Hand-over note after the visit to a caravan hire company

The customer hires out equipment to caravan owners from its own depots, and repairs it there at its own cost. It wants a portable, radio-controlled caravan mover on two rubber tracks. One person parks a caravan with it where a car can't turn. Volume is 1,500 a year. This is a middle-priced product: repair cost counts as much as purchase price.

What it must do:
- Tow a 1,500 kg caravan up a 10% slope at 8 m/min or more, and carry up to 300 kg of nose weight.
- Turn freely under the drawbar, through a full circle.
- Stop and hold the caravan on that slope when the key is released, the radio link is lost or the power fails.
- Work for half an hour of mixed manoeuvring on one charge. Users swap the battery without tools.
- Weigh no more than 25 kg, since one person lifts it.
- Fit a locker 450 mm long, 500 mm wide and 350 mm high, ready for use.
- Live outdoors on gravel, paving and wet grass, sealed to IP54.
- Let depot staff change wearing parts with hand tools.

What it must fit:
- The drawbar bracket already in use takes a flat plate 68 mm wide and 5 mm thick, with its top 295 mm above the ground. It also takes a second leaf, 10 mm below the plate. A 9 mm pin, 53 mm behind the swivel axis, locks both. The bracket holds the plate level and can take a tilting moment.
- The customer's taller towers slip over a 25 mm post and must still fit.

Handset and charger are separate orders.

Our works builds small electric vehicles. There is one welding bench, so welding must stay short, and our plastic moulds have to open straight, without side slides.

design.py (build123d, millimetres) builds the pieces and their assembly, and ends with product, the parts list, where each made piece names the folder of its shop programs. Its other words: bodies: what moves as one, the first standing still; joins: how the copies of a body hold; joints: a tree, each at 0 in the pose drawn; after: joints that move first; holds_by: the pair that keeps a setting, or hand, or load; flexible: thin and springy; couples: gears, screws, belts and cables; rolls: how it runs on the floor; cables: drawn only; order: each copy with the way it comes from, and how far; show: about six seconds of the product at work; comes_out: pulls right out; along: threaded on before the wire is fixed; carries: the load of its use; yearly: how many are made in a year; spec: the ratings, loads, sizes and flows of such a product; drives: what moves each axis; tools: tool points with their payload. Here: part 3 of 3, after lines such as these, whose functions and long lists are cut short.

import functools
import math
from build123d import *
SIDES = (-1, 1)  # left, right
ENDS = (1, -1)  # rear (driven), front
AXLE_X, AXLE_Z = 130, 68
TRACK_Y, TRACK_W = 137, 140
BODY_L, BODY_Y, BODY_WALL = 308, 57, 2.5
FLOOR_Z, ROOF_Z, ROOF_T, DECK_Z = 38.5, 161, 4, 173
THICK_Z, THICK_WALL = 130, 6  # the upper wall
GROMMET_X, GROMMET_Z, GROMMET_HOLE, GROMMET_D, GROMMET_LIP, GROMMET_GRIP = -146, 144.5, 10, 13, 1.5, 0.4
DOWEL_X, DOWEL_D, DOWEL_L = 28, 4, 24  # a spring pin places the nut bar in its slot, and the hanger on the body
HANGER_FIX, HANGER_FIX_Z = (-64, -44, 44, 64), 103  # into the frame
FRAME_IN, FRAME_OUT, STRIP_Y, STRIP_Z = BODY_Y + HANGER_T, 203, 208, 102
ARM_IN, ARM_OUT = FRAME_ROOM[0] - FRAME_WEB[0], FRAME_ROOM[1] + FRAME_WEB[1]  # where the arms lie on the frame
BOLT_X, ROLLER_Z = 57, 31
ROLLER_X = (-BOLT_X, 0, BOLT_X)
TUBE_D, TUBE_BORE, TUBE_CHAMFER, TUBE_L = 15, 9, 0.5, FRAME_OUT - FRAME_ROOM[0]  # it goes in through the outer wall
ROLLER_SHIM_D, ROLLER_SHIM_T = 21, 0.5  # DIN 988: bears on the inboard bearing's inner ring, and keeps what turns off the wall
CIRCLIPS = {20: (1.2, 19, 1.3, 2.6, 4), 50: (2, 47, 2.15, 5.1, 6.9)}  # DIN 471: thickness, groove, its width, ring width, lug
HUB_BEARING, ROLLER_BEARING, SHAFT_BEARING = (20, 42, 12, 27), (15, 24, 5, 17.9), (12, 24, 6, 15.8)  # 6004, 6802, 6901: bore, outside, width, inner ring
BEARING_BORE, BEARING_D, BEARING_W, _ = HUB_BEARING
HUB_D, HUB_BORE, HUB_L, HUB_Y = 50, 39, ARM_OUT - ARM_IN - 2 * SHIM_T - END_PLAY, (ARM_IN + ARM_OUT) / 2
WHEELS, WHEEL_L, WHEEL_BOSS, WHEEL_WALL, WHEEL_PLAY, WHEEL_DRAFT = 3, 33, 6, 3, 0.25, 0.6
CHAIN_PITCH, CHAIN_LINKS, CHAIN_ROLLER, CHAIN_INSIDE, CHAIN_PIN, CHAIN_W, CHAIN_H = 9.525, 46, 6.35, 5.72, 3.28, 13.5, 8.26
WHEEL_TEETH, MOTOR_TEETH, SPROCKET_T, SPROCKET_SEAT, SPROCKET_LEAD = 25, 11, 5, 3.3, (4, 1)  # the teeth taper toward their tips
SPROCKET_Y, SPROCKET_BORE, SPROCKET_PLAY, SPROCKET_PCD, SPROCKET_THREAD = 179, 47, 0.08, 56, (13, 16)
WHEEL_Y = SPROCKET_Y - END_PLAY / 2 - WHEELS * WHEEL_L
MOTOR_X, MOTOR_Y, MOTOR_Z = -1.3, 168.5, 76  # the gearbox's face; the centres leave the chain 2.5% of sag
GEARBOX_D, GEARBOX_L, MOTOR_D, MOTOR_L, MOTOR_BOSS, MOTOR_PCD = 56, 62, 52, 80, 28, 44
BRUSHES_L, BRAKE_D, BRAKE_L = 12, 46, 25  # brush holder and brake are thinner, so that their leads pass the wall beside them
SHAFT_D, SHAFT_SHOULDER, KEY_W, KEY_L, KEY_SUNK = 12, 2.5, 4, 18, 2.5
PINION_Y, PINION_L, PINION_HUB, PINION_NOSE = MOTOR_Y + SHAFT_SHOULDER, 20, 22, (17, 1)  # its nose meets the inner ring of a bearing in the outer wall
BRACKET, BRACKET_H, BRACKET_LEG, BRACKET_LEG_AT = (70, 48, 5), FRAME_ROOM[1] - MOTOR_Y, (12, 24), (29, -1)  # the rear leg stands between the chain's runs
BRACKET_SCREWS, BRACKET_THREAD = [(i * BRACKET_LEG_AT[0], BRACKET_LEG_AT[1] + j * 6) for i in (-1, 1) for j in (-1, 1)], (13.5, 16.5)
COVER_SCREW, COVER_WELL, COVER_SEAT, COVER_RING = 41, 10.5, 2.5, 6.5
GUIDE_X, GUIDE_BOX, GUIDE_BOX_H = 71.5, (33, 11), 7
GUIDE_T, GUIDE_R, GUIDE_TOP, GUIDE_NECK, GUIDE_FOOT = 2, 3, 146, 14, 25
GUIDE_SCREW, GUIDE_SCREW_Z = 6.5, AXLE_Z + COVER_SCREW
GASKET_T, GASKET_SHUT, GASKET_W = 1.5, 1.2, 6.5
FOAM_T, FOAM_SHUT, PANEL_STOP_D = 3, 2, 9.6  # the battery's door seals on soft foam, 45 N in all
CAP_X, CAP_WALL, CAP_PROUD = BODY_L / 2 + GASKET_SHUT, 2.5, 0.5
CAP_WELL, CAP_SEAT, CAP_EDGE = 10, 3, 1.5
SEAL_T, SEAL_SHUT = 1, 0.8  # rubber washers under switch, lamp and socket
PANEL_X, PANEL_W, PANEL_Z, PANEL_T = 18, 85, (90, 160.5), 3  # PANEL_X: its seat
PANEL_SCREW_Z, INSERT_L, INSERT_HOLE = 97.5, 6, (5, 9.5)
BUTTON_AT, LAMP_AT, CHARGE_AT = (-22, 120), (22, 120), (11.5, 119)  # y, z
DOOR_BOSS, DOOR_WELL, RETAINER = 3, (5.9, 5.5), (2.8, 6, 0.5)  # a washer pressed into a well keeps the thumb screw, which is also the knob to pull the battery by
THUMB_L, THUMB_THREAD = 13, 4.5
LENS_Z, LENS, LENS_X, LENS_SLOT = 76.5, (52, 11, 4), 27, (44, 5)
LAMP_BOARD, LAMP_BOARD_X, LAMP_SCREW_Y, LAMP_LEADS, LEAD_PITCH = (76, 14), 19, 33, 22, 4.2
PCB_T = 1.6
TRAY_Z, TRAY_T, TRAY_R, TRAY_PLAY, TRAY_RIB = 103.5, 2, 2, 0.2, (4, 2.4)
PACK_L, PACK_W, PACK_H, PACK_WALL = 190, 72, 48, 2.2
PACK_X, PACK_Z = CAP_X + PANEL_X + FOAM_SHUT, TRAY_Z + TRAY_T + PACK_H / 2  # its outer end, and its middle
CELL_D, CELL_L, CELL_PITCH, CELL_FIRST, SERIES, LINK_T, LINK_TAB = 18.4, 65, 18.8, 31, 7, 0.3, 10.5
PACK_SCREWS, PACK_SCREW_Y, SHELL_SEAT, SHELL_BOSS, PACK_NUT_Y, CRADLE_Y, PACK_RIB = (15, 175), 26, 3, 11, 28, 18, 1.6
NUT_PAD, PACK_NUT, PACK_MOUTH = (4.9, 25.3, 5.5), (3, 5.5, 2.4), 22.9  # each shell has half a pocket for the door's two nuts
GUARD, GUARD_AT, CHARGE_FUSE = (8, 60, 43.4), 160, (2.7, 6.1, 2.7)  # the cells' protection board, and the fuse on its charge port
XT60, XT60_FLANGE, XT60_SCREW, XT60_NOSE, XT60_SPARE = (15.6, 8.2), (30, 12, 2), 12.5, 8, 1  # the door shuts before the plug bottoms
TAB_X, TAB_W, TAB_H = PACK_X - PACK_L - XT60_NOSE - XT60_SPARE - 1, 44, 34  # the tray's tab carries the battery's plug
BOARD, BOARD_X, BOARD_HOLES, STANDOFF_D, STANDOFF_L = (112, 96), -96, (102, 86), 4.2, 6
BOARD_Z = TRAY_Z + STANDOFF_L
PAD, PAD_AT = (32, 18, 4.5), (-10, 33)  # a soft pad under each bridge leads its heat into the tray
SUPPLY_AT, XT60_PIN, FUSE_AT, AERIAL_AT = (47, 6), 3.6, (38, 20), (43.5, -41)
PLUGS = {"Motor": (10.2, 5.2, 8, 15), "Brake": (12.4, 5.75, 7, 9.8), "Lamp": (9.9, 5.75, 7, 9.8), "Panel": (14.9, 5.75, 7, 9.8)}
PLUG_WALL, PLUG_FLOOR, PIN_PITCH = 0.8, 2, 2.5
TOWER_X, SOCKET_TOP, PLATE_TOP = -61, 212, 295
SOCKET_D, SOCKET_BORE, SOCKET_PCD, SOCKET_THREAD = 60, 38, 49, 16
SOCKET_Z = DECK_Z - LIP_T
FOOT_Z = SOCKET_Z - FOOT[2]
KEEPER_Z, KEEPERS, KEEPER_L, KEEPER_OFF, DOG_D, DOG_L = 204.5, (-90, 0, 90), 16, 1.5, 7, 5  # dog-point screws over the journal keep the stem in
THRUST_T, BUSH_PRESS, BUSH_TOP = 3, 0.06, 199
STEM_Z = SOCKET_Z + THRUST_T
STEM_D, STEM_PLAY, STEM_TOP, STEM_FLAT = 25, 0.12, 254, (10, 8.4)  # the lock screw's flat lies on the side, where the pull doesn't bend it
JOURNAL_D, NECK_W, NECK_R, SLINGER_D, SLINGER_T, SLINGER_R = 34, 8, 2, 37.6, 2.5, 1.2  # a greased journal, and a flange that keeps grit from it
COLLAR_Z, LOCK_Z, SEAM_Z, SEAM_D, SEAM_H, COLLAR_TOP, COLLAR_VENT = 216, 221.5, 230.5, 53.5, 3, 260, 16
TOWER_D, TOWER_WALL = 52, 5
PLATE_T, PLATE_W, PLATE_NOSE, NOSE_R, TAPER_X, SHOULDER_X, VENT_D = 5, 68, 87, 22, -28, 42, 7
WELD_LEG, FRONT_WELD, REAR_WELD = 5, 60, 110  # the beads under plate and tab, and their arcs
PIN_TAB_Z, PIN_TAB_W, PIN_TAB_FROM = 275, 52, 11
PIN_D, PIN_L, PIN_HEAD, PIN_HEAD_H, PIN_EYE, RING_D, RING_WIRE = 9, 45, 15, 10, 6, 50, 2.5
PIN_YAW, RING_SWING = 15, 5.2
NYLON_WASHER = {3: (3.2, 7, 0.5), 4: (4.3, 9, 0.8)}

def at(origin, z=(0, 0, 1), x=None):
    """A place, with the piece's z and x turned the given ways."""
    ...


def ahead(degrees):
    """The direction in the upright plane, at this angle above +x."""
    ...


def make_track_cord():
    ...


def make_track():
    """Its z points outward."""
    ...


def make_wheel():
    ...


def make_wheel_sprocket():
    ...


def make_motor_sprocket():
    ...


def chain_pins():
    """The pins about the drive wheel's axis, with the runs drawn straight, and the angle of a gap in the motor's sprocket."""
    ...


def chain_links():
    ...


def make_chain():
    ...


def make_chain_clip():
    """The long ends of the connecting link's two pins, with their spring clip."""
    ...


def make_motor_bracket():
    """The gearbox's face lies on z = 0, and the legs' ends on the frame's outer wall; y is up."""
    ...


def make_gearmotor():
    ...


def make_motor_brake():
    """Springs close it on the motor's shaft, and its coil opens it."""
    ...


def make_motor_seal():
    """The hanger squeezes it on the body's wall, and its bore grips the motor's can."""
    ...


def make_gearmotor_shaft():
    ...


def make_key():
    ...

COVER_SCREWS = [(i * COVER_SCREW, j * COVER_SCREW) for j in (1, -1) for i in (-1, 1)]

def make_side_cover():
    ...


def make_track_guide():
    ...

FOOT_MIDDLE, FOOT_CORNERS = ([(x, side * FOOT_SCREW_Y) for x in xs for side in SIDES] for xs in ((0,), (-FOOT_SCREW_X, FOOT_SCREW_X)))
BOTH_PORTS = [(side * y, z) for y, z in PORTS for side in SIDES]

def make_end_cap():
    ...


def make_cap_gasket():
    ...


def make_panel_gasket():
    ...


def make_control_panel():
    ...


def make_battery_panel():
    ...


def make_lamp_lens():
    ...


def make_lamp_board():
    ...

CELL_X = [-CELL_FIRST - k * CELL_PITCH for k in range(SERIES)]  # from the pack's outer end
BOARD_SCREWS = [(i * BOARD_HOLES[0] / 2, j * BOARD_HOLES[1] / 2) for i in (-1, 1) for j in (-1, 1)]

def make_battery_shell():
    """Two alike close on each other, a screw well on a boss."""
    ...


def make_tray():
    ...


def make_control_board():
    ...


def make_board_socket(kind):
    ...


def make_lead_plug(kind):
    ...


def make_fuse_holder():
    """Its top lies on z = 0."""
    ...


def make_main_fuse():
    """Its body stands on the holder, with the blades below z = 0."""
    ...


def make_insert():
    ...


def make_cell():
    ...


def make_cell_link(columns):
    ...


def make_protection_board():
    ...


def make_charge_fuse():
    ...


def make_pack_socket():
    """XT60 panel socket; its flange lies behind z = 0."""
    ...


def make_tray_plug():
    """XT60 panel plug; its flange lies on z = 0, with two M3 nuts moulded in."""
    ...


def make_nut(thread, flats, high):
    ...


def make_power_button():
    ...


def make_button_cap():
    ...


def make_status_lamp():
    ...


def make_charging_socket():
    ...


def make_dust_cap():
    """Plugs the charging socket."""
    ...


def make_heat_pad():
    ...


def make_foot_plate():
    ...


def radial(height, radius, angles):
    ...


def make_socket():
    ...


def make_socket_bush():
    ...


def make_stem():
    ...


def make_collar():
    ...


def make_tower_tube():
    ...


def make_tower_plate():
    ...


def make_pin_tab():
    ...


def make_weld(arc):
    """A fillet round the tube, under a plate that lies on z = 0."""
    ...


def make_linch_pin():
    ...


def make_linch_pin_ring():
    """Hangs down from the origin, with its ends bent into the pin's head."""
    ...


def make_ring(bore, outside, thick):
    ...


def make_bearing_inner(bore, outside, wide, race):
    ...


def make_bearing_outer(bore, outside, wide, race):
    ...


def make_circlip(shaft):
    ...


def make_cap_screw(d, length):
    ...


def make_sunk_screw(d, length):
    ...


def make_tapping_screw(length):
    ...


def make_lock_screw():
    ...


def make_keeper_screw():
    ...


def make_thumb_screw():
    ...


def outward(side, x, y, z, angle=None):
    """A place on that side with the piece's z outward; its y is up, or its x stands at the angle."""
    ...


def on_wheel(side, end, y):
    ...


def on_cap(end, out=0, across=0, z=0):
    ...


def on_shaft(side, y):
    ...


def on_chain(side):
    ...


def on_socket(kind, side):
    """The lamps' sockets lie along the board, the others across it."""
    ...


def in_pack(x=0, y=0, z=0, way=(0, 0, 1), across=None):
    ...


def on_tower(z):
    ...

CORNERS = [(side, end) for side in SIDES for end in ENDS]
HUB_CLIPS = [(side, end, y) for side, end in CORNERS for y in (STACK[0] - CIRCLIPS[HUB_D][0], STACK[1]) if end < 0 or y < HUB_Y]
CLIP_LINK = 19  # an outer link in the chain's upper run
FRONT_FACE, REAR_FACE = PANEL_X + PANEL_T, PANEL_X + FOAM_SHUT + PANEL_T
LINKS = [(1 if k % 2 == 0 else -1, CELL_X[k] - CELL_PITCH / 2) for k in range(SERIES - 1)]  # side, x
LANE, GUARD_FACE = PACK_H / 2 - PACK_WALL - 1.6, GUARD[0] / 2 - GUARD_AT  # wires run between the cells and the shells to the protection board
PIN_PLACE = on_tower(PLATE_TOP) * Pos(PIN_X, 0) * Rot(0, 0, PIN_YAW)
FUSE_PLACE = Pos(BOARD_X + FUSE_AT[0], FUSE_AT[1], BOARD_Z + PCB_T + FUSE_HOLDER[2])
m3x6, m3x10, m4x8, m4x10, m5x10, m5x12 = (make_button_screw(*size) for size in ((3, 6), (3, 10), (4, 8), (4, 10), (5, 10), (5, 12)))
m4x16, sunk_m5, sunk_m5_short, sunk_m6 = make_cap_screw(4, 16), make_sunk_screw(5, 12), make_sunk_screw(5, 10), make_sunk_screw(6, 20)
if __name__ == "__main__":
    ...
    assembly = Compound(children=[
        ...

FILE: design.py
        *[on_wheel(side, end, WHEEL_Y + k * WHEEL_L) * make_wheel() for side, end in CORNERS for k in range(WHEELS)],  # Wheel
        *[on_wheel(*place) * make_circlip(HUB_D) for place in HUB_CLIPS],  # Hub circlip
        *[on_wheel(side, 1, SPROCKET_Y) * make_wheel_sprocket() for side in SIDES],  # Wheel sprocket
        *[on_wheel(side, 1, SPROCKET_Y + SPROCKET_T) * place * make_cap_screw(5, 16) for side in SIDES for place in PolarLocations(SPROCKET_PCD / 2, 4)],  # Sprocket screw
        *[on_chain(side) * make_chain() for side in SIDES],  # Chain
        *[on_chain(side) * chain_links()[CLIP_LINK] * at((0, 0, -side * CHAIN_W / 2), (0, 0, -side)) * make_chain_clip() for side in SIDES],  # Chain clip
        *[outward(side, MOTOR_X, MOTOR_Y, MOTOR_Z) * make_gearmotor() for side in SIDES],  # Gearmotor
        *[outward(side, MOTOR_X, MOTOR_Y - GEARBOX_L - MOTOR_L, MOTOR_Z) * make_motor_brake() for side in SIDES],  # Motor brake
        *[on_shaft(side, MOTOR_Y) * make_gearmotor_shaft() for side in SIDES],  # Gearmotor shaft
        *[on_shaft(side, PINION_Y) * Pos(SHAFT_D / 2 - KEY_SUNK, 0) * make_key() for side in SIDES],  # Key
        *[on_shaft(side, PINION_Y) * make_motor_sprocket() for side in SIDES],  # Motor sprocket
        *[on_shaft(side, PINION_Y + PINION_L) * make_bearing_inner(*SHAFT_BEARING) for side in SIDES],  # Shaft bearing inner ring
        *[on_shaft(side, PINION_Y + PINION_L) * make_bearing_outer(*SHAFT_BEARING) for side in SIDES],  # Shaft bearing outer ring
        *[outward(side, MOTOR_X, MOTOR_Y, MOTOR_Z) * make_motor_bracket() for side in SIDES],  # Motor bracket
        *[outward(side, MOTOR_X, MOTOR_Y + BRACKET[2], MOTOR_Z) * place * sunk_m5 for side in SIDES for place in PolarLocations(MOTOR_PCD / 2, 4, 45)],  # Motor screw
        *[outward(side, MOTOR_X + x, ARM_OUT, MOTOR_Z + z) * make_sunk_screw(5, 16) for side in SIDES for x, z in BRACKET_SCREWS],  # Bracket screw
        *[outward(side, MOTOR_X, BODY_Y, MOTOR_Z) * make_motor_seal() for side in SIDES],  # Motor seal
        *[outward(side, 0, TRACK_Y, AXLE_Z) * make_track() for side in SIDES],  # Track
        *[outward(side, 0, TRACK_Y, AXLE_Z) * make_track_cord() for side in SIDES],  # Track cord
        *[outward(side, end * GUIDE_X, STRIP_Y, GUIDE_SCREW_Z) * make_track_guide() for side, end in CORNERS],  # Track guide
        *[outward(side, end * GUIDE_X + k * GUIDE_SCREW, STRIP_Y + GUIDE_T, GUIDE_SCREW_Z) * m4x10 for side, end in CORNERS for k in (-1, 1)],  # Guide screw
        *[outward(side, 0, STRIP_Y, AXLE_Z) * make_side_cover() for side in SIDES],  # Side cover
        *[outward(side, x, STRIP_Y + COVER_SEAT, AXLE_Z + z) * make_cap_screw(4, 10) for side in SIDES for x, z in COVER_SCREWS if z > 0],  # Upper cover screw
        *[outward(side, x, STRIP_Y + COVER_SEAT, AXLE_Z + z) * m4x16 for side in SIDES for x, z in COVER_SCREWS if z < 0],  # Lower cover screw
        Pos(0, 0, TRAY_Z) * make_tray(),  # Tray-1
        *[Pos(BOARD_X + x, y, TRAY_Z) * make_ring(3, STANDOFF_D, STANDOFF_L) for x, y in BOARD_SCREWS],  # Standoff
        *[Pos(BOARD_X + PAD_AT[0], side * PAD_AT[1], TRAY_Z + TRAY_T) * make_heat_pad() for side in SIDES],  # Heat pad
        Pos(BOARD_X, 0, BOARD_Z) * make_control_board(),  # Control board-1
        *[Pos(BOARD_X + x, y, BOARD_Z + PCB_T) * m3x6 for x, y in BOARD_SCREWS],  # Board screw
        *[on_socket("Motor", side) * make_board_socket("Motor") for side in SIDES],  # Motor socket
        *[on_socket("Motor", side) * make_lead_plug("Motor") for side in SIDES],  # Motor plug
        *[on_socket("Brake", side) * make_board_socket("Brake") for side in SIDES],  # Brake socket
        *[on_socket("Brake", side) * make_lead_plug("Brake") for side in SIDES],  # Brake plug
        *[on_socket("Lamp", side) * make_board_socket("Lamp") for side in SIDES],  # Lamp socket
        *[on_socket("Lamp", side) * make_lead_plug("Lamp") for side in SIDES],  # Lamp plug
        on_socket("Panel", 1) * make_board_socket("Panel"),  # Panel socket-1
        on_socket("Panel", 1) * make_lead_plug("Panel"),  # Panel plug-1
        FUSE_PLACE * make_fuse_holder(),  # Fuse holder-1
        FUSE_PLACE * make_main_fuse(),  # Main fuse-1
        at((TAB_X, 0, PACK_Z), (1, 0, 0)) * make_tray_plug(),  # Battery plug-1
        *[at((TAB_X - TRAY_T, side * XT60_SCREW, PACK_Z), (-1, 0, 0)) * m3x6 for side in SIDES],  # Plug screw
        *[on_cap(end) * make_end_cap() for end in ENDS],  # End cap
        *[on_cap(end, -GASKET_SHUT) * make_cap_gasket() for end in ENDS],  # Cap gasket
        *[on_cap(end, CAP_SEAT, y, z) * make_ring(*NYLON_WASHER[4]) for end in ENDS for y, z in BOTH_PORTS],  # Cap washer
        *[on_cap(end, CAP_SEAT + NYLON_WASHER[4][2], y, z) * m4x16 for end in ENDS for y, z in BOTH_PORTS],  # Cap screw
        *[on_cap(end, PANEL_X, 0, PANEL_SCREW_Z) * make_insert() for end in ENDS],  # Insert
        *[on_cap(end, LENS_X, 0, LENS_Z) * make_lamp_lens() for end in ENDS],  # Lamp lens
        *[on_cap(end, LAMP_BOARD_X - PCB_T, 0, LENS_Z) * make_lamp_board() for end in ENDS],  # Lamp board
        *[on_cap(end, LAMP_BOARD_X - PCB_T, side * LAMP_SCREW_Y, LENS_Z) * Rot(180, 0, 0) * make_tapping_screw(9.5) for end in ENDS for side in SIDES],  # Lamp screw
        on_cap(-1, PANEL_X) * make_control_panel(),  # Control panel-1
        on_cap(-1, FRONT_FACE, 0, PANEL_SCREW_Z) * m4x10,  # Panel screw-1
        on_cap(-1, FRONT_FACE, *BUTTON_AT) * make_ring(12, 14, SEAL_T),  # Switch seal-1
        on_cap(-1, FRONT_FACE + SEAL_SHUT, *BUTTON_AT) * make_power_button(),  # Power switch-1
        on_cap(-1, FRONT_FACE + SEAL_SHUT, *BUTTON_AT) * make_button_cap(),  # Power button-1
        on_cap(-1, PANEL_X - 3, *BUTTON_AT) * make_nut(12, 14, 3),  # Switch nut-1
        on_cap(-1, FRONT_FACE, *LAMP_AT) * make_ring(8, 10, SEAL_T),  # Lamp seal-1
        on_cap(-1, FRONT_FACE + SEAL_SHUT, *LAMP_AT) * make_status_lamp(),  # Status lamp-1
        on_cap(-1, PANEL_X - 3, *LAMP_AT) * make_nut(8, 10, 3),  # Lamp nut-1
        on_cap(1, PANEL_X) * make_panel_gasket(),  # Panel gasket-1
        on_cap(1, PANEL_X + FOAM_SHUT) * make_battery_panel(),  # Battery panel-1
        on_cap(1, REAR_FACE + DOOR_BOSS, 0, PANEL_SCREW_Z) * make_thumb_screw(),  # Thumb screw-1
        on_cap(1, PANEL_X + DOOR_WELL[1] - RETAINER[2], 0, PANEL_SCREW_Z) * make_ring(*RETAINER),  # Screw retainer-1
        on_cap(1, REAR_FACE, *CHARGE_AT) * make_ring(12, 14, SEAL_T),  # Socket seal-1
        on_cap(1, REAR_FACE + SEAL_SHUT, *CHARGE_AT) * make_charging_socket(),  # Charging socket-1
        on_cap(1, PANEL_X + FOAM_SHUT - 3, *CHARGE_AT) * Rot(0, 0, 90) * make_nut(12, 14, 3),  # Socket nut-1
        on_cap(1, REAR_FACE + SEAL_SHUT + 2, *CHARGE_AT) * make_dust_cap(),  # Dust cap-1
        *[on_cap(1, REAR_FACE, side * PACK_NUT_Y, PACK_Z) * make_ring(*NYLON_WASHER[3]) for side in SIDES],  # Pack washer
        *[on_cap(1, REAR_FACE + NYLON_WASHER[3][2], side * PACK_NUT_Y, PACK_Z) * m3x10 for side in SIDES],  # Pack screw
        *[in_pack(-PACK_WALL, side * PACK_NUT_Y, 0, (-1, 0, 0), (0, 0, 1)) * make_nut(*PACK_NUT) for side in SIDES],  # Pack nut
        *[in_pack(way=(0, 0, k)) * make_battery_shell() for k in (-1, 1)],  # Battery shell
        *[in_pack(-x, k * PACK_SCREW_Y, k * SHELL_SEAT, (0, 0, k)) * make_tapping_screw(13) for k in (-1, 1) for x in PACK_SCREWS],  # Shell screw
        *[in_pack(x, (-1) ** k * -CELL_L / 2, j * CELL_PITCH / 2, (0, (-1) ** k, 0)) * make_cell() for k, x in enumerate(CELL_X) for j in (-1, 1)],  # Cell
        *[in_pack(x, side * CELL_L / 2, 0, (0, side, 0)) * make_cell_link(2) for side, x in LINKS],  # Cell link
        *[in_pack(x, side * CELL_L / 2, 0, (0, side, 0), (-side, 0, 0)) * make_cell_link(1) for side, x in zip(SIDES, (CELL_X[0], CELL_X[-1]))],  # End link
        in_pack(-GUARD_AT) * make_protection_board(),  # Protection board-1
        in_pack(GUARD_FACE, CHARGE_AT[0], -LANE) * make_charge_fuse(),  # Charge fuse-1
        in_pack(PACK_WALL + 0.15 - PACK_L, way=(-1, 0, 0)) * make_pack_socket(),  # Battery socket-1
        on_tower(FOOT_Z) * make_foot_plate(),  # Foot plate-1
        *[on_tower(DECK_Z) * Pos(*place) * m5x10 for place in FOOT_MIDDLE],  # Foot screw
        *[on_tower(DECK_Z) * Pos(*place) * sunk_m5_short for place in FOOT_CORNERS],  # Deck screw
        on_tower(SOCKET_Z) * make_socket(),  # Socket-1
        *[on_tower(FOOT_Z) * Rot(180, 0, 45 + 90 * k) * Pos(SOCKET_PCD / 2, 0) * sunk_m6 for k in range(4)],  # Socket screw
        on_tower(SOCKET_Z) * make_ring(10, JOURNAL_D - 1, THRUST_T),  # Thrust washer-1
        on_tower(SOCKET_Z) * make_socket_bush(),  # Socket bush-1
        *[on_tower(0) * place * make_keeper_screw() for place in radial(KEEPER_Z, STEM_D / 2 + KEEPER_OFF + KEEPER_L, KEEPERS)],  # Keeper screw
        on_tower(STEM_Z) * make_stem(),  # Stem-1
        on_tower(COLLAR_Z) * make_collar(),  # Collar-1
        on_tower(0) * radial(LOCK_Z, TOWER_D / 2, (-90,))[0] * make_lock_screw(),  # Lock screw-1
        on_tower(SEAM_Z) * make_tower_tube(),  # Tower tube-1
        on_tower(PLATE_TOP - PLATE_T) * make_tower_plate(),  # Tower plate-1
        on_tower(PIN_TAB_Z) * make_pin_tab(),  # Pin tab-1
        on_tower(PLATE_TOP - PLATE_T) * Rot(0, 0, 180) * make_weld(FRONT_WELD),  # Front weld-1
        *[on_tower(z) * make_weld(REAR_WELD) for z in (PLATE_TOP - PLATE_T, PIN_TAB_Z)],  # Rear weld
        PIN_PLACE * make_linch_pin(),  # Linch pin-1
        PIN_PLACE * Pos(2, 0, PIN_EYE) * Rot(0, -RING_SWING, 0) * make_linch_pin_ring(),  # Pin ring-1
    ])


def of(name, *numbers):
    return [f"{name}-{n}" for n in numbers]


def batch(name, index, size):
    """The copies of a piece that belong to one side, wheel or end."""
    return of(name, *range(index * size + 1, (index + 1) * size + 1))


def put(copies, way=None, travel=30, **more):
    step = {"put": [copies] if isinstance(copies, str) else copies, **more}
    return {**step, "from": list(way), "travel": travel} if way else step


def made(name, material, finish, **more):
    return {name: {"folder": name.lower().replace(" ", "_"), "material": material, "finish": finish, **more}}


def bought(names, what, material=None, finish=None, grams=None, **more):
    entry = {key: value for key, value in dict(bought=what, material=material, finish=finish, grams=grams, **more).items() if value is not None}
    return {name: entry for name in names.split(", ")}


def thread(male, d, pitch, start, end):
    return {"male": male, "d": d, "pitch": pitch, "from": list(start), "to": list(end)}


X, Y, Z = Vector(1, 0, 0), Vector(0, 1, 0), Vector(0, 0, 1)
NAMES = {-1: "left", 1: "right"}
WHEEL_NAMES = [f"{NAMES[side]} {'drive' if end > 0 else 'idler'}" for side, end in CORNERS]
HUBS = ["Drive hub-1", "Idler hub-1", "Drive hub-2", "Idler hub-2"]
ROLLERS = [(side, x) for side in SIDES for x in ROLLER_X]


def hub_clips(w):
    return [f"Hub circlip-{k + 1}" for k, place in enumerate(HUB_CLIPS) if place[:2] == CORNERS[w]]


def rings(bearing, n):
    return [f"{bearing} outer ring-{n}", f"{bearing} inner ring-{n}"]

def wheel_steps(w):
    """A hub with its bearings, wheels, axle and arms."""
    (side, end), inner, outer, clips = CORNERS[w], 2 * w + 1, 2 * w + 2, hub_clips(w)
    out = Y * side
    closing = [put(f"Wheel sprocket-{w // 2 + 1}", out), put(batch("Sprocket screw", w // 2, 4), out)] if end > 0 else [put(clips[1], out)]
    return [put(HUBS[w]), put(rings("Bearing", inner), -out), put(rings("Bearing", outer), out),
            put(clips[0], -out), *[put(wheel, out, 130) for wheel in batch("Wheel", w, WHEELS)], *closing,
            put(f"Axle-{w + 1}", out, 150), put(f"Shim-{inner}", -out), put(f"Shim-{outer}", out),
            put(f"Inner arm-{w + 1}", -out), put(f"Axle circlip-{inner}", -out), put(f"Outer arm-{w + 1}", out), put(f"Axle circlip-{outer}", out)]


def track_steps(s):
    """A track frame with its motor, wheels, chain, guards, rollers and hanger."""
    side, n = SIDES[s], s + 1
    out, name = Y * side, NAMES[side]
    steps = [put(f"{name.capitalize()} track frame-1"),
             {"group": f"{name} motor", "steps": [
                 put([f"Gearmotor-{n}", f"Gearmotor shaft-{n}", f"Motor brake-{n}"]), put(f"Key-{n}", ahead(chain_pins()[1]), 6), put(f"Motor bracket-{n}", out, 40),
                 put(batch("Motor screw", s, 4), out), put(f"Motor sprocket-{n}", out), put(rings("Shaft bearing", n), out)]},
             put(f"@{name} motor", -out, 140), put(batch("Bracket screw", s, 4), out)]
    for k, end in enumerate(ENDS):
        w = 2 * s + k
        steps += [{"group": WHEEL_NAMES[w], "steps": wheel_steps(w)}, put(f"@{WHEEL_NAMES[w]}", X * end, 90),
                  put(f"Spacer-{w + 1}", -Z, 60), put(f"Arm bolt-{w + 1}", out, 150)]
    steps += [put([f"Chain-{n}", f"Chain clip-{n}"], in_place="opened"), put(batch("Finger guard", s, 2), -out), put(batch("Guard screw", s, 4), -out)]
    for k in range(len(ROLLER_X)):
        r = 3 * s + k + 1
        steps += [{"group": f"roller {r}", "steps": [put(f"Roller-{r}"), put(rings("Roller bearing", 2 * r - 1), -out), put(rings("Roller bearing", 2 * r), out), put(f"Roller shim-{r}", -out)]},
                  put(f"@roller {r}", path=[list(out * 2), list(-Z * 30)]), put(f"Roller sleeve-{r}", -Z), put(f"Tie tube-{r}", out, 140)]
    return [*steps, put(f"Hanger-{n}", -out, 70), put(batch("Frame screw", s, len(HANGER_FIX)), -out), put(f"Motor seal-{n}", -out, 65)]


def side_steps(s):
    n, out, name = s + 1, Y * SIDES[s], NAMES[SIDES[s]]
    return [{"group": f"{name} unit", "steps": track_steps(s)}, put(f"@{name} unit", out, 65), put(batch("Hanger washer", s, 2), out), put(batch("Hanger screw", s, 2), out),
            put(batch("Washer", s, 3), out), put(batch("Roller bolt", s, 3), out, 170),
            # The rubber is cured round its cord, and the track goes on while the idler is pushed back in its slots
            {"group": f"{name} track", "steps": [put(f"Track cord-{n}"), put(f"Track-{n}", in_place="poured")]}, put(f"@{name} track", out, 150),
            put(batch("Track guide", s, 2), out), put(batch("Guide screw", s, 4), out),
            put(f"Side cover-{n}", out), put(batch("Upper cover screw", s, 2) + batch("Lower cover screw", s, 2), out)]


def cap_steps(e):
    n, out = e + 1, X * ENDS[e]
    steps = [put(f"End cap-{n}"), put(f"Insert-{n}", out), put(f"Lamp lens-{n}", out), put(f"Lamp board-{n}", -out), put(batch("Lamp screw", e, 2), -out), put(f"Cap gasket-{n}", -out)]
    if ENDS[e] > 0:
        steps.append(put("Panel gasket-1", out))
    else:
        steps += [put("Control panel-1", out), put("Panel screw-1", out), put(["Switch seal-1", "Lamp seal-1"], out), put(["Power switch-1", "Power button-1"], out), put("Switch nut-1", -out),
                  put("Status lamp-1", out), put("Lamp nut-1", -out)]
    return [{"group": f"cap {n}", "steps": steps}, put(f"@cap {n}", out, 40), put(batch("Cap washer", e, 4), out, 40), put(batch("Cap screw", e, 4), out, 40)]


def circlip_seats():
    return [(clip, shaft) for w, hub in enumerate(HUBS) for clips, shaft in ((hub_clips(w), hub), (batch("Axle circlip", w, 2), f"Axle-{w + 1}")) for clip in clips]


def welded_cells():
    """Each link with the cells whose ends it joins."""
    pairs = [(f"Cell link-{k + 1}", cell) for k in range(SERIES - 1) for cell in of("Cell", *range(2 * k + 1, 2 * k + 5))]
    return pairs + [("End link-1", cell) for cell in of("Cell", 1, 2)] + [("End link-2", cell) for cell in of("Cell", 2 * SERIES - 1, 2 * SERIES)]


CELLS = of("Cell", *range(1, 2 * SERIES + 1))
BATTERY_STEPS = [
    put("Battery shell-1"),
    {"group": "cells", "steps": [*[put(cell, Z) for cell in CELLS], put([*of("Cell link", 1, 3, 5), "End link-2"], Y), put([*of("Cell link", 2, 4, 6), "End link-1"], -Y)]},
    {"group": "protection", "steps": [put("Protection board-1"), put("Charge fuse-1", X)]}, put("@protection", Z, 40), put("@cells", Z, 40),
    put("Battery socket-1", Z), put(of("Pack nut", 1, 2), Z), put("Battery shell-2", Z),
    put(of("Shell screw", 1, 2), -Z, 40), put(of("Shell screw", 3, 4), Z, 40),
    {"group": "battery door", "steps": [put("Battery panel-1"), put("Socket seal-1", X), put("Charging socket-1", X), put("Socket nut-1", -X), put("Dust cap-1", X),
                                        put("Thumb screw-1", X), put("Screw retainer-1", -X)]},
    put("@battery door", X), put(of("Pack washer", 1, 2), X), put(of("Pack screw", 1, 2), X)]
BATTERY = [*CELLS, *batch("Cell link", 0, SERIES - 1), *of("End link", 1, 2), *of("Battery shell", 1, 2), *batch("Shell screw", 0, 4), *of("Pack nut", 1, 2), *of("Pack screw", 1, 2),
           *of("Pack washer", 1, 2), "Protection board-1", "Battery socket-1", "Battery panel-1", "Socket seal-1", "Charging socket-1", "Socket nut-1", "Dust cap-1", "Charge fuse-1", "Screw retainer-1"]
HEAD = ["Collar-1", "Tower tube-1", "Tower plate-1", "Pin tab-1"]
WELDS = [("Front weld-1", "Tower plate-1"), ("Rear weld-1", "Tower plate-1"), ("Rear weld-2", "Pin tab-1")]
SOCKETS = [(kind, n) for kind in PLUGS for n in (1, 2) if n == 1 or kind != "Panel"]
GEARMOTOR = ("planetary gear motor 56 mm, 93:1, 24 V 210 W short duty, 96 rpm free, 25 N m at 78 rpm and 14 A, 0.8 kN side load, "
             "with spring-applied brake 0.5 N m 24 V 6 W and winding thermistor, sealed up to its brush holder")
CHAIN = f"roller chain 06B-1, simplex, {CHAIN_LINKS} pitches, with connecting link"
CONNECTORS = {"Motor": "XT30 connector, 30 A", "Brake": "JST XH connector, 4 ways, 3 A", "Lamp": "JST XH connector, 3 ways, 3 A", "Panel": "JST XH connector, 5 ways, 3 A"}
PUSH_BUTTON = "sealed push button switch 12 mm, latching, 36 V 2 A, IP65"
SIGNAL_LAMP = "LED signal lamp 8 mm, green, 5 V 15 mA, IP65"
DC_SOCKET = "DC barrel socket, panel 5.5 x 2.5, M12, 36 V 10 A"
UNLOCKED = round((DOOR_WELL[1] - RETAINER[2] + THUMB_L - THUMB_THREAD - FOAM_SHUT - PANEL_T - DOOR_BOSS) / 0.7 * 360)  # the thumb screw's thread meets its retainer
LINCH_PIN = "linch pin 9 x 45 with over-centre spring ring"


def cable(body, d, colour, *corners):
    """Straight runs between the corners, bent at 3.3 diameters."""
    corners = [Vector(corner) for corner in corners]
    ways = [(b - a).normalized() for a, b in zip(corners, corners[1:])]
    through = [(corners[0], ways[0])]
    for corner, before, after in zip(corners[1:], ways, ways[1:]):
        back, half = 3.3 * d * math.tan(math.radians(before.get_angle(after) / 2)), math.radians(before.get_angle(after) / 2)
        middle = corner + (after - before).normalized() * 3.3 * d * (1 / math.cos(half) - 1)
        through += [(corner - before * back, before), (middle, (before + after).normalized()), (corner + after * back, after)]
    return {"d": d, "finish": f"{colour} rubber", "through": [[body, list(point), list(way)] for point, way in [*through, (corners[-1], ways[-1])]]}


def pin_on(kind, side, offset):
    """Where a lead leaves its plug."""
    return (on_socket(kind, side) * Pos(offset, 0, PLUGS[kind][3])).position


def motor_lead(kind, side, offset, d, colour, drop, low):
    """Up from its plug, down past the tray's front edge, and back under the tray to the motor's tail."""
    start = pin_on(kind, side, offset)
    y, high, tail = start.Y, start.Z + 3.4 * d, MOTOR_X - math.sqrt((BRAKE_D / 2) ** 2 - (MOTOR_Z - low) ** 2)
    return cable("frame", d, colour, start, (start.X, y, high), (-CAP_X - drop, y, high), (-CAP_X - drop, y, low), (tail, y, low))


def lamp_lead(end, k, colour):
    """From its plug round the tray's front edge to a lamp board; the rear one runs along the floor, under the motor."""
    start, board, pad = pin_on("Lamp", end, -k * PIN_PITCH), end * (CAP_X + LAMP_BOARD_X - PCB_T), (end * LAMP_LEADS, LENS_Z + k * LEAD_PITCH)
    high, drop, lane, low = start.Z + 8 - 1.6 * k, -CAP_X - 11, start.Y - 1.5 * k - 1, FLOOR_Z + 8.5
    run = [(drop, lane, low + 12), (drop + 16, lane - 4, low), (board - 40, lane - 4, low), (board - 24, lane - 4, pad[1]), (board - 10, *pad)] if end > 0 else [(drop, lane, pad[1]), (drop, *pad)]
    return cable("frame", 1.3, colour, start, (start.X, start.Y, high), (drop, lane, high), *run, (board, *pad))


def panel_lead(place, deep, k):
    """With a loop that lets the cap lie 100 mm off while the plugs go in."""
    tab = on_cap(-1, FRONT_FACE + SEAL_SHUT - deep, *place).position + Y * PIN_PITCH * k
    start, (back, down), (low, high) = pin_on("Panel", 1, math.copysign(1.5 * PIN_PITCH, tab.Y) + k * PIN_PITCH / 2), (BOARD_X - 4, 8 - CAP_X), (BOARD_Z + 26, BOARD_Z + 40)
    return cable("frame", 1.3, "red" if k > 0 else "black", start, (start.X, start.Y, low), (back, start.Y, low), (back, start.Y, high), (down, tab.Y, high), (down, tab.Y, tab.Z), tab)


def pack_lead(d, colour, *corners):
    return cable("battery", d, colour, *[in_pack(*corner).position for corner in corners])


LINK_Y, BOARD_TOP, COAX = CELL_L / 2, BOARD_Z + PCB_T, (BOARD_X + AERIAL_AT[0], AERIAL_AT[1])
CHARGE_TAG = (PANEL_T + SEAL_SHUT - 17, CHARGE_AT[0], CHARGE_AT[1] - PACK_Z)
POLES = ((1, "red"), (-1, "black"))
CABLES = [
    pack_lead(3, "black", (CELL_X[0] + LINK_TAB, 0.3 - LINK_Y, 0), (CELL_X[0] + LINK_TAB + 1, 3 - LINK_Y, LANE), (GUARD_FACE, -23, LANE)),
    pack_lead(3, "red", (CELL_X[-1] - 7, LINK_Y, 0), (CELL_X[-1] - 7, 16, 0), (GUARD_FACE, 8, 0)),
    *[pack_lead(0.9, "white", (x, side * LINK_Y, -12.5), (x, side * (25.5 - k // 2), -LANE), (GUARD_FACE, side * (25.5 - k // 2), -LANE)) for k, (side, x) in enumerate(LINKS)],
    pack_lead(2, "red", CHARGE_TAG, (*CHARGE_TAG[:2], -LANE), (GUARD_FACE + CHARGE_FUSE[0], CHARGE_AT[0], -LANE)),
    pack_lead(2, "black", Vector(CHARGE_TAG) + Z * 4, (CHARGE_TAG[0], 4, CHARGE_TAG[2] + 4), (CHARGE_TAG[0], 4, -LANE), (GUARD_FACE, 4, -LANE)),
    *[pack_lead(4.2, colour, (GUARD_FACE - GUARD[0], k * XT60_PIN, 0), (PACK_WALL + XT60_NOSE - PACK_L, k * XT60_PIN, 0)) for k, colour in POLES],
    *[cable("frame", 4.2, colour, (TAB_X - XT60_NOSE, k * XT60_PIN, PACK_Z), *[(BOARD_X + SUPPLY_AT[0], k * SUPPLY_AT[1], z) for z in (PACK_Z, BOARD_TOP)]) for k, colour in POLES],
    *[motor_lead("Motor", side, k * PIN_PITCH, 3, colour, 7.5, MOTOR_Z - 14) for side in SIDES for k, colour in POLES],
    *[motor_lead("Brake", side, (k - 1.5) * PIN_PITCH, 1.3, colour, 2, MOTOR_Z) for side in SIDES for k, colour in enumerate(("brown", "blue", "white", "white"))],
    *[lamp_lead(end, k, colour) for end in ENDS for k, colour in ((1, "orange"), (0, "white"), (-1, "red"))],
    *[panel_lead(place, deep, k) for place, deep in ((BUTTON_AT, 23), (LAMP_AT, 18)) for k in (-1, 1)],
    cable("frame", 1.2, "grey", (*COAX, BOARD_TOP), (*COAX, GROMMET_Z), (GROMMET_X, -35, GROMMET_Z), (GROMMET_X, THICK_WALL + 4 - BODY_Y, GROMMET_Z)),  # coaxial, to the aerial
]

product = {
    "name": "Tracked caravan mover",
    "yearly": 1500,
    "pieces": {
        **made("Body", "aluminium 6063-T6", "#232326 paint"),
        **made("Left track frame", "aluminium 6061-T6", "aluminium"),
        **made("Right track frame", "aluminium 6061-T6", "aluminium"),
        **made("Hanger", "aluminium 5052-H32", "dark grey anodised aluminium"),
        **made("Nut bar", "mild steel S235", "zinc steel"),
        **made("Tie tube", "aluminium 6061-T6", "aluminium"),
        **made("Spacer", "aluminium 6061-T6", "aluminium"),
        **made("Roller", "acetal (POM)", "white plastic"),
        **made("Roller sleeve", "acetal (POM)", "white plastic"),
        **made("Inner arm", "structural steel S355", "zinc steel"),
        **made("Outer arm", "structural steel S355", "zinc steel"),
        **made("Finger guard", "aluminium 5052-H32", "dark grey anodised aluminium"),
        **made("Axle", "steel C45", "zinc steel"),
        **made("Drive hub", "aluminium 6063-T6", "aluminium"),
        **made("Idler hub", "aluminium 6063-T6", "aluminium"),
        **made("Wheel", "acetal (POM)", "black plastic"),
        **made("Wheel sprocket", "steel C45", "zinc steel"),
        **made("Motor sprocket", "steel C45", "zinc steel"),
        **made("Motor bracket", "aluminium 6061-T6", "aluminium"),
        **made("Motor seal", "rubber EPDM", "black rubber"),
        **made("Track", "rubber NR", "black rubber"),
        **made("Track guide", "stainless steel 420", "stainless steel"),
        **made("Side cover", "ASA", "black plastic"),
        **made("End cap", "ASA", "black plastic"),
        **made("Cap gasket", "rubber EPDM", "black rubber"),
        **made("Panel gasket", "foam", "black rubber"),  # soft closed-cell EPDM, 20 kPa at a third
        **made("Control panel", "ASA", "grey plastic"),
        **made("Battery panel", "ASA", "grey plastic"),
        **made("Lamp lens", "acrylic", "clear"),
        **made("Lamp board", "FR4", "green"),
        **made("Control board", "FR4", "green"),
        **made("Tray", "aluminium 5052-H32", "aluminium"),
        **made("Battery shell", "PC-ABS V0", "black plastic"),
        **made("Foot plate", "structural steel S355", "zinc steel"),
        **made("Socket", "aluminium 6061-T6", "aluminium"),
        **made("Socket bush", "phosphor bronze", "bronze"),
        **made("Stem", "alloy steel 42CrMo4", "zinc steel"),
        **made("Collar", "structural steel S355", "zinc steel"),
        **made("Tower tube", "structural steel S355", "zinc steel"),
        **made("Tower plate", "structural steel S700MC", "zinc steel"),
        **made("Pin tab", "structural steel S355", "zinc steel"),
        **bought("Gearmotor", GEARMOTOR, "steel and zinc", "grey steel", 1520,
                 threads=[thread(False, 5, 0.8, p.position, p.position - Z * 10) for p in PolarLocations(MOTOR_PCD / 2, 4, 45)]),
        **bought("Gearmotor shaft", GEARMOTOR, "steel C45", "steel", 50),
        **bought("Motor brake", GEARMOTOR, "steel", "blackened steel", 200),
        **bought("Key", f"parallel key DIN 6885 B {KEY_W} x {KEY_W} x {KEY_L}", "steel C45", "steel", 2.3),
        **bought("Chain", CHAIN, "steel", "grey steel", 180),
        **bought("Chain clip", CHAIN, "spring steel", "grey steel", 0.8),
        **bought("Track cord", "endless aramid cord ply, rubberised, 134 x 1.2", "fabric", "black rubber", 158),
        **bought("Bearing inner ring, Bearing outer ring", "BEARING 6004"),  # all bearings 2RS, C3
        **bought("Roller bearing inner ring, Roller bearing outer ring", "BEARING 6802"),
        **bought("Shaft bearing inner ring, Shaft bearing outer ring", "BEARING 6901"),
        **bought("Spring pin", f"slotted spring pin ISO 8752 {DOWEL_D} x {DOWEL_L}, heavy duty", "spring steel", "oiled spring steel", 1.4),
        **bought("Front weld, Rear weld", "weld metal, from MAG filler wire G3Si1", "mild steel S235", "zinc steel"),
        **bought("Shim", "support washer DIN 988 S 20 x 28 x 2", "spring steel", "steel", 4.7),
        **bought("Roller shim", f"shim ring DIN 988 {TUBE_D} x {ROLLER_SHIM_D} x {ROLLER_SHIM_T}", "spring steel", "steel", 0.7),
        **bought("Thrust washer", "bronze thrust washer 10 x 33 x 3", "phosphor bronze", "bronze", 20),
        **{name: {"bought": f"external retaining ring DIN 471 {d} x {CIRCLIPS[d][0]}", "material": "spring steel", "finish": "blackened spring steel", "grams": grams, "flexible": d < HUB_D}
           for name, d, grams in (("Axle circlip", BEARING_BORE, 1.3), ("Hub circlip", HUB_D, 10))},
        # Screws in metal, but for the lock screw and the thumb screw, carry a pre-applied locking patch
        **bought("Roller bolt", "ISO4017 M8x160"),  # 8.8, tightened to 9 kN
        **bought("Arm bolt", "ISO4017 M8x140"),  # 8.8, tightened to 15 kN
        **bought("Washer", "ISO7089 M8"),
        **bought("Hanger washer", "ISO7089 M5"),
        **bought("Cap washer", "NYLON M4"),
        **bought("Pack washer", "NYLON M3"),
        **bought("Frame screw, Motor screw", "ISO10642 M5x12"),
        **bought("Bracket screw", "ISO10642 M5x16"),
        **bought("Deck screw", "ISO10642 M5x10", finish="blackened steel"),  # with the foot screws, tightened to 5 kN each
        **bought("Sprocket screw", "ISO4762 M5x16"),  # 10.9, tightened to 8 kN
        **bought("Socket screw", "ISO10642 M6x20"),
        **bought("Hanger screw", "ISO7380 M5x12", finish="blackened steel"),
        **bought("Foot screw", "ISO7380 M5x10"),
        **bought("Guide screw, Panel screw", "ISO7380 M4x10"),
        **bought("Guard screw", "ISO7380 M4x8"),
        **bought("Board screw, Plug screw", "ISO7380 M3x6"),
        **bought("Pack screw", "ISO7380 M3x10"),
        **bought("Pack nut", "ISO4032 M3"),
        **bought("Upper cover screw", "ISO4762 M4x10", finish="stainless steel"),
        **bought("Lower cover screw, Cap screw", "ISO4762 M4x16", finish="stainless steel"),
        **bought("Lamp screw", "TAPPING 2.9x9.5"),
        **bought("Shell screw", "TAPPING 2.9x13"),
        **bought("Lock screw", "ISO4026 M8x16", finish="blackened steel"),
        **bought("Keeper screw", "dog-point set screw ISO 4028 M10 x 16", "steel", "blackened steel", 7, threads=[thread(True, 10, 1.5, (0, 0, 0), (0, 0, DOG_L - KEEPER_L))]),
        **bought("Thumb screw", "captive knurled thumb screw with collar, M4 x 13, thread 4.5 long", "stainless steel 303", "stainless steel", 8.4,
                 threads=[thread(True, 4, 0.7, (0, 0, THUMB_THREAD - THUMB_L), (0, 0, -THUMB_L))]),
        **bought("Screw retainer", "nylon retaining washer for M4 captive screws, 2.8 x 6 x 0.5", "pa6", "white plastic", 0.02, flexible=True),
        **bought("Insert", f"INSERT M4x{INSERT_L}"),
        **bought("Standoff", f"STANDOFF M3x{STANDOFF_L}"),
        **bought("Linch pin", LINCH_PIN, "mild steel", "brass", 33),
        **bought("Pin ring", LINCH_PIN, "spring steel", "brass", 5.7, flexible=True),
        **bought("Dust cap", "rubber dust plug for a 5.5 mm barrel socket", "rubber", "black rubber", 0.5),
        **bought("Heat pad", "soft thermal gap pad 32 x 18 x 4.5, 5 W/mK, insulating, self-adhesive", "silicone", "grey rubber", 7),
        **bought("Grommet", "rubber grommet, 3 mm cable, 10 mm hole, 6 mm wall", "rubber EPDM", "black rubber", 0.8),
        **{name: entry for kind, what in CONNECTORS.items() for part, form in (("socket", "board side"), ("plug", "lead side"))
           for name, entry in bought(f"{kind} {part}", f"{what}, {form}", "PA6", "yellow plastic" if kind == "Motor" else "white plastic", 1 if kind == "Motor" else 0.4).items()},
        **bought("Charge fuse", "surface-mount fuse 2410, 7 A, 125 V", "ceramic", "white plastic", 0.1),
        **bought("Fuse holder", "holder for an ATO blade fuse, for circuit boards, 40 A", "PA6", "black plastic", 3),
        **bought("Main fuse", "ATO blade fuse, 40 A, 32 V", "PA6", "#e07020 plastic", 1.5),
        **bought("Cell", "lithium-ion cell 18650, 3.7 V 2.5 Ah, 25 A", "steel DC01", "#3c8c5a paint", 45),
        **bought("Cell link", "pure nickel link strip 2 x 2, 0.3 mm", "nickel", "nickel", 1.6),
        **bought("End link", "pure nickel link strip 1 x 2, 0.3 mm", "nickel", "nickel", 0.8),
        **bought("Protection board", "lithium battery protection board 7S, 25.9 V 60 A, with separate charge port, balancing and thermistor", "FR4", "#1c4f9c plastic", 30),
        **bought("Battery socket", "XT60 panel connector, female, 60 A", "PA6", "yellow plastic", 5),
        **bought("Battery plug", "XT60 panel connector, male, 60 A", "PA6", "yellow plastic", 6, threads=[thread(False, 3, 0.5, (k * XT60_SCREW, 0, 0), (k * XT60_SCREW, 0, 4)) for k in (-1, 1)]),
        **bought("Power switch", PUSH_BUTTON, "stainless steel 304", "stainless steel", 5, threads=[thread(True, 12, 0.75, (0, 0, 0), (0, 0, -12))]),
        **bought("Power button", PUSH_BUTTON, "stainless steel 304", "stainless steel", 0.8),
        **bought("Switch nut", PUSH_BUTTON, "nickel brass", "nickel", 1.1, threads=[thread(False, 12, 0.75, (0, 0, 0), (0, 0, 3))]),
        **bought("Status lamp", SIGNAL_LAMP, "brass", "chrome", 4, threads=[thread(True, 8, 0.75, (0, 0, 0), (0, 0, -12))]),
        **bought("Lamp nut", "thin panel nut M8 x 0.75, 10 across flats", "brass", "nickel", 0.7, threads=[thread(False, 8, 0.75, (0, 0, 0), (0, 0, 3))]),
        **bought("Switch seal, Socket seal", "flat sealing washer 12 x 14 x 1, EPDM", "rubber EPDM", "black rubber", 0.05),
        **bought("Lamp seal", "flat sealing washer 8 x 10 x 1, EPDM", "rubber EPDM", "black rubber", 0.03),
        **bought("Aerial", "flexible whip antenna 3 x 100, 868 MHz, with coaxial lead and U.FL plug", "rubber", "black rubber", 2),
        **bought("Charging socket", DC_SOCKET, "pa6, glass-filled", "black plastic", 2.6, threads=[thread(True, 12, 1, (0, 0, 0), (0, 0, -14))]),
        **bought("Socket nut", DC_SOCKET, "brass", "nickel", 1.5, threads=[thread(False, 12, 1, (0, 0, 0), (0, 0, 3))]),
    },
    "bodies": {
        "frame": ["Body-1"],
        **{name: [HUBS[w], *batch("Wheel", w, WHEELS), *hub_clips(w), *batch("Bearing outer ring", w, 2),
                  *([f"Wheel sprocket-{w // 2 + 1}", *batch("Sprocket screw", w // 2, 4)] if CORNERS[w][1] > 0 else [])] for w, name in enumerate(WHEEL_NAMES)},
        **{f"{NAMES[side]} motor": [f"{piece}-{s + 1}" for piece in ("Gearmotor shaft", "Key", "Motor sprocket", "Shaft bearing inner ring")] for s, side in enumerate(SIDES)},
        **{f"roller {r + 1}": [f"Roller-{r + 1}", *batch("Roller bearing outer ring", r, 2)] for r in range(len(ROLLERS))},
        "tower": ["Stem-1", *HEAD, *[bead for bead, _ in WELDS], "Lock screw-1"],
        "pin": ["Linch pin-1"],
        "ring": ["Pin ring-1"],
        "button": ["Power button-1"],
        "battery": BATTERY,
        "thumb screw": ["Thumb screw-1"],
    },
    "joins": [
        *[[ring, HUBS[w], "press"] for w in range(len(HUBS)) for ring in batch("Bearing outer ring", w, 2)],
        *[[ring, f"Roller-{r + 1}", "press"] for r in range(len(ROLLERS)) for ring in batch("Roller bearing outer ring", r, 2)],
        *[[f"{a}-{n}", f"{b}-{n}", "press"] for n in (1, 2) for a, b in (("Shaft bearing inner ring", "Gearmotor shaft"), ("Spring pin", "Nut bar"))],
        *[join for kind, n in SOCKETS for join in ([f"{kind} socket-{n}", "Control board-1", "solder"], [f"{kind} plug-{n}", f"{kind} socket-{n}", "press"])],
        *[[bead, part, "weld"] for bead, part in WELDS],
        *[[standoff, "Tray-1", "press"] for standoff in batch("Standoff", 0, 4)],
        *[[f"{piece}-{n}", f"End cap-{n}", how] for n in (1, 2) for piece, how in (("Insert", "press"), ("Lamp lens", "glue"))],
        *[[link, cell, "weld"] for link, cell in welded_cells()],
        *[[part, "Tower tube-1", "weld"] for part in HEAD if part != "Tower tube-1"],
        *[[clip, shaft, "snap"] for clip, shaft in circlip_seats()],
        *[[f"Track-{n}", f"Track cord-{n}", "overmould"] for n in (1, 2)],
        ["Dust cap-1", "Charging socket-1", "press"], ["Socket bush-1", "Socket-1", "press"], ["Control panel-1", "End cap-2", "glue"], ["Panel gasket-1", "End cap-1", "glue"],
        *[[screw, "Socket-1", "glue"] for screw in batch("Keeper screw", 0, len(KEEPERS))],  # set flush, with thread locker
        ["Aerial-1", "Grommet-1", "press"], ["Screw retainer-1", "Battery panel-1", "press"], *[[pad, "Tray-1", "glue"] for pad in of("Heat pad", 1, 2)], ["Charge fuse-1", "Protection board-1", "solder"],
        ["Fuse holder-1", "Control board-1", "solder"], ["Main fuse-1", "Fuse holder-1", "press"],
    ],
    "joints": [
        *[{"name": name, "type": "hinge", "on": "frame", "moves": name, "at": [end * AXLE_X, side * HUB_Y, AXLE_Z], "axis": [0, -1, 0]} for name, (side, end) in zip(WHEEL_NAMES, CORNERS)],
        *[{"name": f"{NAMES[side]} motor", "type": "hinge", "on": "frame", "moves": f"{NAMES[side]} motor", "at": [MOTOR_X, side * MOTOR_Y, MOTOR_Z], "axis": [0, -1, 0]} for side in SIDES],
        *[{"name": f"roller {r + 1}", "type": "hinge", "on": "frame", "moves": f"roller {r + 1}", "at": [x, side * TRACK_Y, ROLLER_Z], "axis": [0, -1, 0]} for r, (side, x) in enumerate(ROLLERS)],
        {"name": "swivel", "type": "hinge", "on": "frame", "moves": "tower", "at": [TOWER_X, 0, SOCKET_TOP], "axis": [0, 0, 1]},
        {"name": "pin ring", "type": "hinge", "on": "pin", "moves": "ring", "at": list((PIN_PLACE * Pos(2, 0, PIN_EYE)).position), "axis": list(-PIN_PLACE.y_axis.direction), "range": [0, 180],
         "holds_by": ["Pin ring-1", "Linch pin-1"]},
        {"name": "pin", "type": "slide", "on": "tower", "moves": "pin", "at": list(PIN_PLACE.position), "axis": [0, 0, 1], "range": [0, PIN_L + 5], "comes_out": True, "after": {"pin ring": 90},
         "holds_by": "hand"},
        {"name": "power", "type": "slide", "on": "frame", "moves": "button", "at": list(on_cap(-1, FRONT_FACE, *BUTTON_AT).position), "axis": [1, 0, 0], "range": [0, 1.5]},
        {"name": "battery lock", "type": "screw", "on": "frame", "moves": "thumb screw", "at": list(on_cap(1, REAR_FACE, 0, PANEL_SCREW_Z).position), "axis": [1, 0, 0], "pitch": 0.7,
         "range": [0, UNLOCKED], "comes_out": True},  # off its thread; it stays in the door
        {"name": "battery", "type": "slide", "on": "frame", "moves": "battery", "at": [PACK_X, 0, PACK_Z], "axis": [1, 0, 0], "range": [0, PACK_L + 20], "comes_out": True, "after": {"battery lock": UNLOCKED}},
    ],
    "couples": [couple for s, name in enumerate(NAMES.values()) for couple in (
        {"follows": f"{name} motor", "drive": f"{name} drive", "between": [f"Motor sprocket-{s + 1}", f"Wheel sprocket-{s + 1}"], "belt": f"Chain-{s + 1}"},
        *[{"follows": f"roller {3 * s + k}", "drive": f"{name} drive", "between": [f"Roller-{3 * s + k}", f"Wheel-{6 * s + 2}"], "belt": f"Track-{s + 1}"} for k in (1, 2, 3)],
        *[{"follows": f"{name} idler", "drive": f"{name} drive", "between": list(sections), "belt": f"Track-{s + 1}"} for sections in zip(batch("Wheel", 2 * s + 1, WHEELS), batch("Wheel", 2 * s, WHEELS))])],
    # 25 N m through the 25:11 chain: the two tracks pull 2,050 N at 12.9 m/min, and run free at 15.5; the controller limits each motor to 19 A
    # Each brake holds 105 N m at its wheel, where 1,500 kg on 10% asks 40
    "drives": [{"joint": f"{name} drive", "by": [f"Gearmotor-{s + 1}", f"Gearmotor shaft-{s + 1}"], "rated": 55.5, "peak": 75, "speed": 272, "brake": True} for s, name in enumerate(NAMES.values())],
    "rolls": {"along": [-1, 0, 0], "wheels": [["left drive", "Wheel-2"], ["right drive", "Wheel-8"]], "driven_by": "left drive"},
    "tools": [{"on": "Tower plate-1", "at": [TOWER_X, 0, PLATE_TOP], "payload_kg": 300}],
    "carries": [{"on": ["Tower plate-1"], "newtons": 3000}],
    # 25.9 V, 29 A rated, 39 A peak: 14 cells (7S2P, 50 A) > protection board (60 A) > XT60 > 4 mm2 leads > plug-in fuse F1 (40 A) > relay K1 (40 A) > two H-bridges
    # Left motor: its bridge with driver U1, shunt R1 in the motor's lead with U10 > plug J2 > two 2.5 mm2 leads; right motor: U2, R2 with U11 > plug J3 likewise. Each 14 A rated, 19 A peak, driving or braking
    # 25.9 V, 1 A: F1 > fuse F2 (2 A) > plug J6 > latching power button > relay coil (Q6), both brake coils (Q4 > J10, Q5 > J11, 0.25 A each), precharge R5 and regulator U5
    # 5 V, 0.5 A from U5: gate drivers, front lamps (Q1, Q2 > J4) and rear lamps (Q2, Q1 > J5), three cores each, and the status lamp (Q3 > J6)
    # 3.3 V, 0.25 A from U6: controller U7, radio U8 with its aerial (J8), current amplifiers, board sensor U9, and the windings' thermistors (J10, J11)
    # The button is the stop: out, it drops the relay and closes both brakes without the controller, and nothing draws on the pack. So do a blown fuse and a tripped pack
    # A released key, a lost link, a hot winding or the watchdog stops the motors and closes the brakes
    # Downhill the motors charge the pack; over 29.6 V the controller shorts them instead, and the load comes down at a creep
    # Charger, 29.4 V, 5 A > socket > 1 mm2 leads > charge fuse (7 A) > the protection board's charge port
    "cables": CABLES,
    "order": [
        put("Body-1"), put(of("Nut bar", 1, 2), X, 230), put("Spring pin-1", -Y), put("Spring pin-2", Y), put("Grommet-1", -Y, 15), put("Aerial-1", -Y, 12),
        {"group": "tower foot", "steps": [put("Foot plate-1"), put("Socket-1", Z), put(batch("Socket screw", 0, 4), -Z), put("Socket bush-1", Z, 50), put("Thrust washer-1", Z, 50)]},
        put("@tower foot", -X, 160), put(batch("Deck screw", 0, 4), Z), put(of("Foot screw", 1, 2), Z),
        *side_steps(0), *side_steps(1),
        {"group": "electrics", "steps": [put("Tray-1"), put(batch("Standoff", 0, 4), -Z), put("Battery plug-1", X), put(of("Plug screw", 1, 2), -X, 12),
                                         put(of("Heat pad", 1, 2), Z), {"group": "board", "steps": [put("Control board-1"), put([f"{kind} socket-{n}" for kind, n in SOCKETS], Z), put("Fuse holder-1", Z), put("Main fuse-1", Z)]},
                                         put("@board", Z), put(batch("Board screw", 0, 4), Z)]},
        put("@electrics", -X, 330), put([f"{kind} plug-{n}" for kind, n in SOCKETS], path=[[0, 0, 15], [-35, 0, 0]]), *cap_steps(0), *cap_steps(1),
        put("Stem-1", Z, 50), *[put(f"Keeper screw-{k + 1}", X.rotate(Axis.Z, angle)) for k, angle in enumerate(KEEPERS)],
        {"group": "tower head", "steps": [put("Collar-1"), put("Tower tube-1", Z, 40), put("Pin tab-1", X), put("Tower plate-1", Z), put([bead for bead, _ in WELDS], in_place="poured")]},
        put("@tower head", Z, 50), put("Lock screw-1", -Y), put(["Linch pin-1", "Pin ring-1"], Z, 55),
        {"group": "battery", "steps": BATTERY_STEPS}, put("@battery", X, 220),
    ],
    "show": [
        {"move": {"power": 1.5}, "seconds": 0.3}, {"move": {"power": 1}, "light": True, "seconds": 0.3},
        {"move": {"left drive": 480, "right drive": 480}, "seconds": 2},
        {"move": {"swivel": 180}, "seconds": 1.2},
        {"move": {"left drive": 0, "right drive": 0}, "seconds": 2},
        {"move": {"swivel": 0}, "seconds": 1.2},
    ],
    # The height includes the pin's head; watts: the two motors' rated output; run_hours: in mixed manoeuvring; the loads: 1,500 kg on a 10% slope, ahead and astern
    "spec": {"size": [400, 445, 305], "grams": 21600, "volts": 25.9, "watts": 420, "ip": 54, "run_hours": 0.5,
             "loads": [{"on": "Tower plate-1", "newtons": 1760, "way": [way, 0, 0], "at": [TOWER_X, 0, PLATE_TOP]} for way in ENDS]},
}
